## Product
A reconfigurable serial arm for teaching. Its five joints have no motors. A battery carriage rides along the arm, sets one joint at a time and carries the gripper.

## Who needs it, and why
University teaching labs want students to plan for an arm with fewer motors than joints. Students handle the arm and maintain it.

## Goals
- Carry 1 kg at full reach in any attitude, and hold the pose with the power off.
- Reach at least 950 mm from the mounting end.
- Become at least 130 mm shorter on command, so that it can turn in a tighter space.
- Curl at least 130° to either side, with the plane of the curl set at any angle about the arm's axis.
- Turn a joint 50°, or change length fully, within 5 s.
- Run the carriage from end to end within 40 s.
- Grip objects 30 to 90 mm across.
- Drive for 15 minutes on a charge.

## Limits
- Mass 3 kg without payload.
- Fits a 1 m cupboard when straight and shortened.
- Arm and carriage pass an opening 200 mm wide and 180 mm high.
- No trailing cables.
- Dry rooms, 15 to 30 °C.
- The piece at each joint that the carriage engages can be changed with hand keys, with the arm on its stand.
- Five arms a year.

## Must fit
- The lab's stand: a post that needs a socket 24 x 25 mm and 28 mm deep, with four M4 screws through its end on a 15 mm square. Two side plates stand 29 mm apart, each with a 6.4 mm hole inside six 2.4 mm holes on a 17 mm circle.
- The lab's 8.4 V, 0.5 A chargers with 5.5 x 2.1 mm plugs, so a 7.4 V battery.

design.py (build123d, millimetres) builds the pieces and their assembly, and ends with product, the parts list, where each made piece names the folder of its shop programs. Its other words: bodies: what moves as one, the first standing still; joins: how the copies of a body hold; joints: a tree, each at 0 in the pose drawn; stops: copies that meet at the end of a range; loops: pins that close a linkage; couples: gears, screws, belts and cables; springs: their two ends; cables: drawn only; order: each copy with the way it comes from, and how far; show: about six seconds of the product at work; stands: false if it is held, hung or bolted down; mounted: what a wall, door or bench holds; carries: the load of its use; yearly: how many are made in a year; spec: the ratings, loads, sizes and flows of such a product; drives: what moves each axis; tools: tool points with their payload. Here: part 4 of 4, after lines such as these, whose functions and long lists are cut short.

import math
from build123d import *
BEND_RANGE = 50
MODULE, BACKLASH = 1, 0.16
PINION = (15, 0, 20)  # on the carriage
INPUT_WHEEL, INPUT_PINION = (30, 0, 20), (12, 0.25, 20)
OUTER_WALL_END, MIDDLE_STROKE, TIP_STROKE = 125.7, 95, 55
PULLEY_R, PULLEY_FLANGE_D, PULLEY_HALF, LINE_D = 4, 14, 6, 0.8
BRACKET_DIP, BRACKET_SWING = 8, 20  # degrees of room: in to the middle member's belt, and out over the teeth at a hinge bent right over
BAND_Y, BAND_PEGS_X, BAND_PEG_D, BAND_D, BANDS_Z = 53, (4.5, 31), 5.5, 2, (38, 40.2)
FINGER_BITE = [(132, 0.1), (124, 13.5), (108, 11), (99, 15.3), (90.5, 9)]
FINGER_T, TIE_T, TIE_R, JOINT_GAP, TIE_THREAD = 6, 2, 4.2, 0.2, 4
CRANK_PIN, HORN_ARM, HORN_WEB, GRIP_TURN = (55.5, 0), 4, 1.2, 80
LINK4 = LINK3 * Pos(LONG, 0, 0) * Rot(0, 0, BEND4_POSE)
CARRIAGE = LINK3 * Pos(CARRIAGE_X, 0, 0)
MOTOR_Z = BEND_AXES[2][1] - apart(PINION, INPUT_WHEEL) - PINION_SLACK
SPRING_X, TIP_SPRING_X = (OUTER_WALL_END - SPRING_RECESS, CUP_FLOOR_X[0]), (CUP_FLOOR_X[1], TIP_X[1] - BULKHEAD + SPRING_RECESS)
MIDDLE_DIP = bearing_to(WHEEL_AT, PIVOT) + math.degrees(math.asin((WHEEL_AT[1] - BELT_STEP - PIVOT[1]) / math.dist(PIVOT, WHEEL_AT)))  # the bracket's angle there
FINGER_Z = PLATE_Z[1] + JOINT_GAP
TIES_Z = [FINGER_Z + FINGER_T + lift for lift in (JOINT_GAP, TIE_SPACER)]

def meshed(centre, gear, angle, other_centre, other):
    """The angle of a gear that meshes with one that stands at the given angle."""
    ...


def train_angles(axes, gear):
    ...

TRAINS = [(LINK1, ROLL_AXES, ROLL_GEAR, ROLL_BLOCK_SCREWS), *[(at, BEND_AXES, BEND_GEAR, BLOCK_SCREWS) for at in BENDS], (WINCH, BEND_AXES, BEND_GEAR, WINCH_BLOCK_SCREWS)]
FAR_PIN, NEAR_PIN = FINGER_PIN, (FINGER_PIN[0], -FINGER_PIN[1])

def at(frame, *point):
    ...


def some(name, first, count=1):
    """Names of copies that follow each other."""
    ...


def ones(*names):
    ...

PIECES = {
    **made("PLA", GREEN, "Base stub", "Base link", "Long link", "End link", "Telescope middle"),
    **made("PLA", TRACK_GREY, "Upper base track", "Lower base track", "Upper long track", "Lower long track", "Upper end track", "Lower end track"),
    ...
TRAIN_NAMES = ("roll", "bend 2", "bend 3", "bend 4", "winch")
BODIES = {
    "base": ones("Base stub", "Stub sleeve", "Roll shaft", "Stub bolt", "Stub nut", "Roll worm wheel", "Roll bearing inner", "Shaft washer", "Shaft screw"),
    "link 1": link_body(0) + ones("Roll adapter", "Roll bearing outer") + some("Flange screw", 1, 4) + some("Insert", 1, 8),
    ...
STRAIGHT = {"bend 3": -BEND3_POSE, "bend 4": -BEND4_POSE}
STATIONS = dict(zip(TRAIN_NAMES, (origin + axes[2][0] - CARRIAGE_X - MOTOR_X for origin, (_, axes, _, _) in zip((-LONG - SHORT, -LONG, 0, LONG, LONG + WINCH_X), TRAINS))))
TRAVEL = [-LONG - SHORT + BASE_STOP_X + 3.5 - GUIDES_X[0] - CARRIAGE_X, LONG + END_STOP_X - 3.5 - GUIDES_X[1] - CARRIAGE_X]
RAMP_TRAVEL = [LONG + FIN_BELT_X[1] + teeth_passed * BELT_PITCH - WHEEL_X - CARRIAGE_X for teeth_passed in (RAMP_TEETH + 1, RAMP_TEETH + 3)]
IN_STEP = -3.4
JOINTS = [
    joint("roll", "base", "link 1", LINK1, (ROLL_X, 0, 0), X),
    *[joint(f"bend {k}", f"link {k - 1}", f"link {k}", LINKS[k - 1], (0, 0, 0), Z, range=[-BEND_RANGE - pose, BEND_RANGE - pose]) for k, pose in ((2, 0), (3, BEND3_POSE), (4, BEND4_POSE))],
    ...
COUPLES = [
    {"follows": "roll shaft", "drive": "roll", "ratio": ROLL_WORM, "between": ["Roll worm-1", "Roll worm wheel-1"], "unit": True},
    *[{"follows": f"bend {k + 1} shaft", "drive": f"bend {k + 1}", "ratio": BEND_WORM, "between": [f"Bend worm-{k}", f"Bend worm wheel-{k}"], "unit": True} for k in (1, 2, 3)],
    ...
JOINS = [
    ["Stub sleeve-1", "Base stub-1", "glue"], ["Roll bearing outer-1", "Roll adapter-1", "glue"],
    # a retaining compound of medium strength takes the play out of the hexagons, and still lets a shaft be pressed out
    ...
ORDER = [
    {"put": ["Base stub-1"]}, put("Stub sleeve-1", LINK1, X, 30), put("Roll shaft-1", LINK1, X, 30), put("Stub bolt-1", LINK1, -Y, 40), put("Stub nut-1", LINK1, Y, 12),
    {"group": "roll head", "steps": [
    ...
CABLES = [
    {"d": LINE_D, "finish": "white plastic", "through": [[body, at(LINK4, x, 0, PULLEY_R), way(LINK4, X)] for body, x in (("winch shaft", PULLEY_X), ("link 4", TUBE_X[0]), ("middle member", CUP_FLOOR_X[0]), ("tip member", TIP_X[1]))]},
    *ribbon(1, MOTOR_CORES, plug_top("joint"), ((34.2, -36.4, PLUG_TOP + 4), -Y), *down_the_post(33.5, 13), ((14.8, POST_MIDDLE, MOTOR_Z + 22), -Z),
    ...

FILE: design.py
def work_cycle():
    """The carriage parks at one gear train after another and sets its joint, then rides out to the telescope's tip and takes hold."""
    pose = dict.fromkeys(("roll", "bend 2", "bend 3", "bend 4", "telescope", "travel", "pinion", "bracket", "grip"), 0)
    couples = {couple["follows"]: couple for couple in COUPLES}
    rolling, tooth = math.degrees(2 / (MODULE * PINION[0])), 360 / PINION[0]  # degrees of the pinion: a millimetre of travel, a tooth

    def move(seconds, changes, steady=False):
        pose.update(changes)
        return {"move": {name: round(value, 2) for name, value in pose.items()}, "seconds": round(seconds, 2), "steady": steady}

    def input_turn(train):
        return pose[couples[f"{train} shaft"]["drive"]] * math.prod(couples[f"{train} {part}"]["ratio"] for part in ("shaft", "middle", "input"))

    def run(travel):
        """On the way the pinion is turned so that it rolls into mesh with each input gear, and out again."""
        low, high = sorted((pose["travel"], travel))
        stations = sorted((name for name, x in STATIONS.items() if low <= x <= high and x != pose["travel"]), key=lambda name: abs(STATIONS[name] - pose["travel"]))
        for name in stations + [None] * (travel not in STATIONS.values()):
            distance = STATIONS.get(name, travel) - pose["travel"]
            pinion = pose["pinion"] + rolling * distance
            if name:
                _, axes, gear, _ = TRAINS[TRAIN_NAMES.index(name)]
                phase = meshed(axes[2], INPUT_WHEEL, train_angles(axes, gear)[2] + input_turn(name), (axes[2][0], MOTOR_Z), PINION)
                pinion = phase + tooth * round((pinion - phase) / tooth)
            yield move(abs(distance) / 550, {"travel": STATIONS.get(name, travel), "pinion": pinion}, True)

    def turn(train, changes):
        yield from run(STATIONS[train])
        before = input_turn(train)
        pose.update(changes)
        yield move(0.6, {"pinion": pose["pinion"] - (input_turn(train) - before) * INPUT_WHEEL[0] / PINION[0]})

    return [
        *turn("bend 3", STRAIGHT), *turn("roll", {"roll": 60}), *turn("bend 2", {"bend 2": BEND_RANGE}),
        *turn("winch", {"telescope": -0.9 * MIDDLE_STROKE}), *turn("winch", {"telescope": IN_STEP}),
        *run(RAMP_TRAVEL[0]), move(0.05, {"bracket": MIDDLE_DIP / 2}), move(0.05, {"bracket": MIDDLE_DIP}), *run(TRAVEL[1] - 10), move(0.4, {"grip": GRIP_TURN}), move(0.4, {"grip": GRIP_TURN / 5}),
    ]


JOINT_MOTOR_PARTS = ones("Joint motor", "Joint motor shaft")
product = {
    "name": "MASR-3D reconfigurable serial arm with a mobile actuator",
    "yearly": 5,
    "pieces": PIECES,
    "bodies": BODIES,
    "joins": JOINS,
    "joints": JOINTS,
    "couples": COUPLES,
    "loops": [{"between": [f"{side} tie", f"{side} finger"], "at": at(CARRIAGE, *pin, z), "axis": [0, 0, 1]} for side, pin, z in zip(("far", "near"), (FAR_PIN, NEAR_PIN), TIES_Z)],
    "stops": [
        {"joint": "telescope", "at": 0, "between": ["Slot screw-1", "Telescope outer-1"]},
        {"joint": "telescope", "at": -MIDDLE_STROKE, "between": ["Telescope middle-1", "Telescope outer-1"]},
        {"joint": "telescope tip", "at": 0, "between": ["Slot screw-3", "Telescope middle-1"]},
        {"joint": "telescope tip", "at": -TIP_STROKE, "between": ["Telescope tip-1", "Telescope middle-1"]},
        {"joint": "travel", "at": TRAVEL[0], "between": ["Guide bearing outer-3", "Lower base track-1"]},
        {"joint": "travel", "at": TRAVEL[1], "between": ["Guide bearing outer-2", "Telescope tip-1"]},
        {"joint": "bracket", "at": MIDDLE_DIP, "between": ["Drive wheel-1", "Middle belt-1"]},
        {"joint": "bracket", "at": BRACKET_SWING, "between": ["Travel motor-1", "Deck-1"]},
    ],
    "springs": [
        {"copy": "Telescope spring-1", "from": ["link 4", at(LINK4, SPRING_X[0], 0, PULLEY_R)], "to": ["middle member", at(LINK4, SPRING_X[1], 0, PULLEY_R)]},
        {"copy": "Tip spring-1", "from": ["middle member", at(LINK4, TIP_SPRING_X[0], 0, PULLEY_R)], "to": ["tip member", at(LINK4, TIP_SPRING_X[1], 0, PULLEY_R)]},
        *[{"copy": f"Rubber ring-{k + 1}", "from": ["carriage", at(CARRIAGE, BAND_PEGS_X[0], BAND_Y, z)], "to": ["bracket", at(CARRIAGE, BAND_PEGS_X[1], BAND_Y, z)]} for k, z in enumerate(BANDS_Z)],
    ],
    "drives": [
        # One motor serves five joints, each while the carriage is parked at it. Rated: 0.22 kg cm x 720 x 40 % (worm with 4.3 degrees of lead 48 %, three spur stages 95 % each); peak: 2.5 times that.
        # Parked at the joint, the payload has a short lever: the motor lifts 7 N m at most, at bend 2. The larger loads of the spec come with the carriage run out, and rest on the worms.
        # There is no brake: the worms lock themselves, and the drag spring holds the winch
        *[{"joint": name, "by": JOINT_MOTOR_PARTS, "rated": 6.2, "peak": 15.5, "speed": 15, "brake": True} for name in TRAIN_NAMES[:4]],
        {"joint": "telescope", "by": JOINT_MOTOR_PARTS, "rated": 29, "peak": 140, "speed": 42},
        {"joint": "travel", "by": ones("Travel motor", "Travel motor shaft"), "rated": 31, "peak": 43, "speed": 28},  # beyond the peak the wheel jumps the belt
        {"joint": "grip", "by": ones("Servo", "Servo shaft"), "rated": 0.43, "peak": 1.3, "speed": 300},
    ],
    "tools": [{"on": "Gripper plate-1", "at": at(CARRIAGE, FINGER_BITE[2][0], 0, FINGER_Z + FINGER_T / 2), "payload_kg": 1}],
    # Rails: 7.4 V from the battery, 4.4 A with every drive at its peak (6 A fuse and plugs; the main switch stops every drive); 5 V 2 A from converter U4; 3.3 V 0.5 A from regulator U5.
    # Charging: an 8.4 V 0.5 A charger in the jack, through diode D1 and the fuse, with the cover on and the main switch off.
    # Joint motor: 7.4 V, 1.1 A rated, from the 6 A bridge U2, which itself holds the current, and so the torque on the gears, to the 2.3 A peak; its encoder on 3.3 V, read by U1; one six-way ribbon through deck and post.
    # Travel motor: 7.4 V, 0.5 A rated, from the 3.7 A bridge U3, which holds it to the 0.7 A peak; its encoder on 3.3 V, read by U1; one six-way ribbon with a slack loop.
    # Servo: 5 V, 1.5 A stalled, pulses from U1, three-way ribbon. Hall sensor: 3.3 V, read by U1, three-way ribbon beside the joint motor's, on a plug of its own series.
    # Commands reach U1 by radio. No wire runs through the arm; the only cord there is the telescope's braided line.
    "cables": CABLES,
    "order": ORDER,
    "show": work_cycle(),
    "carries": [{"on": some("Finger", 1, 2), "newtons": 10}],
    "stands": False,
    "mounted": ["Base stub-1"],
    # Loads: the arm level and right out, with 1 kg in the gripper at the tip.
    "spec": {"grams": 2700, "volts": 7.4, "loads": [{"joint": name, "newton_metres": torque} for name, torque in (("roll", 16), ("bend 2", 18), ("bend 3", 12))]},
}
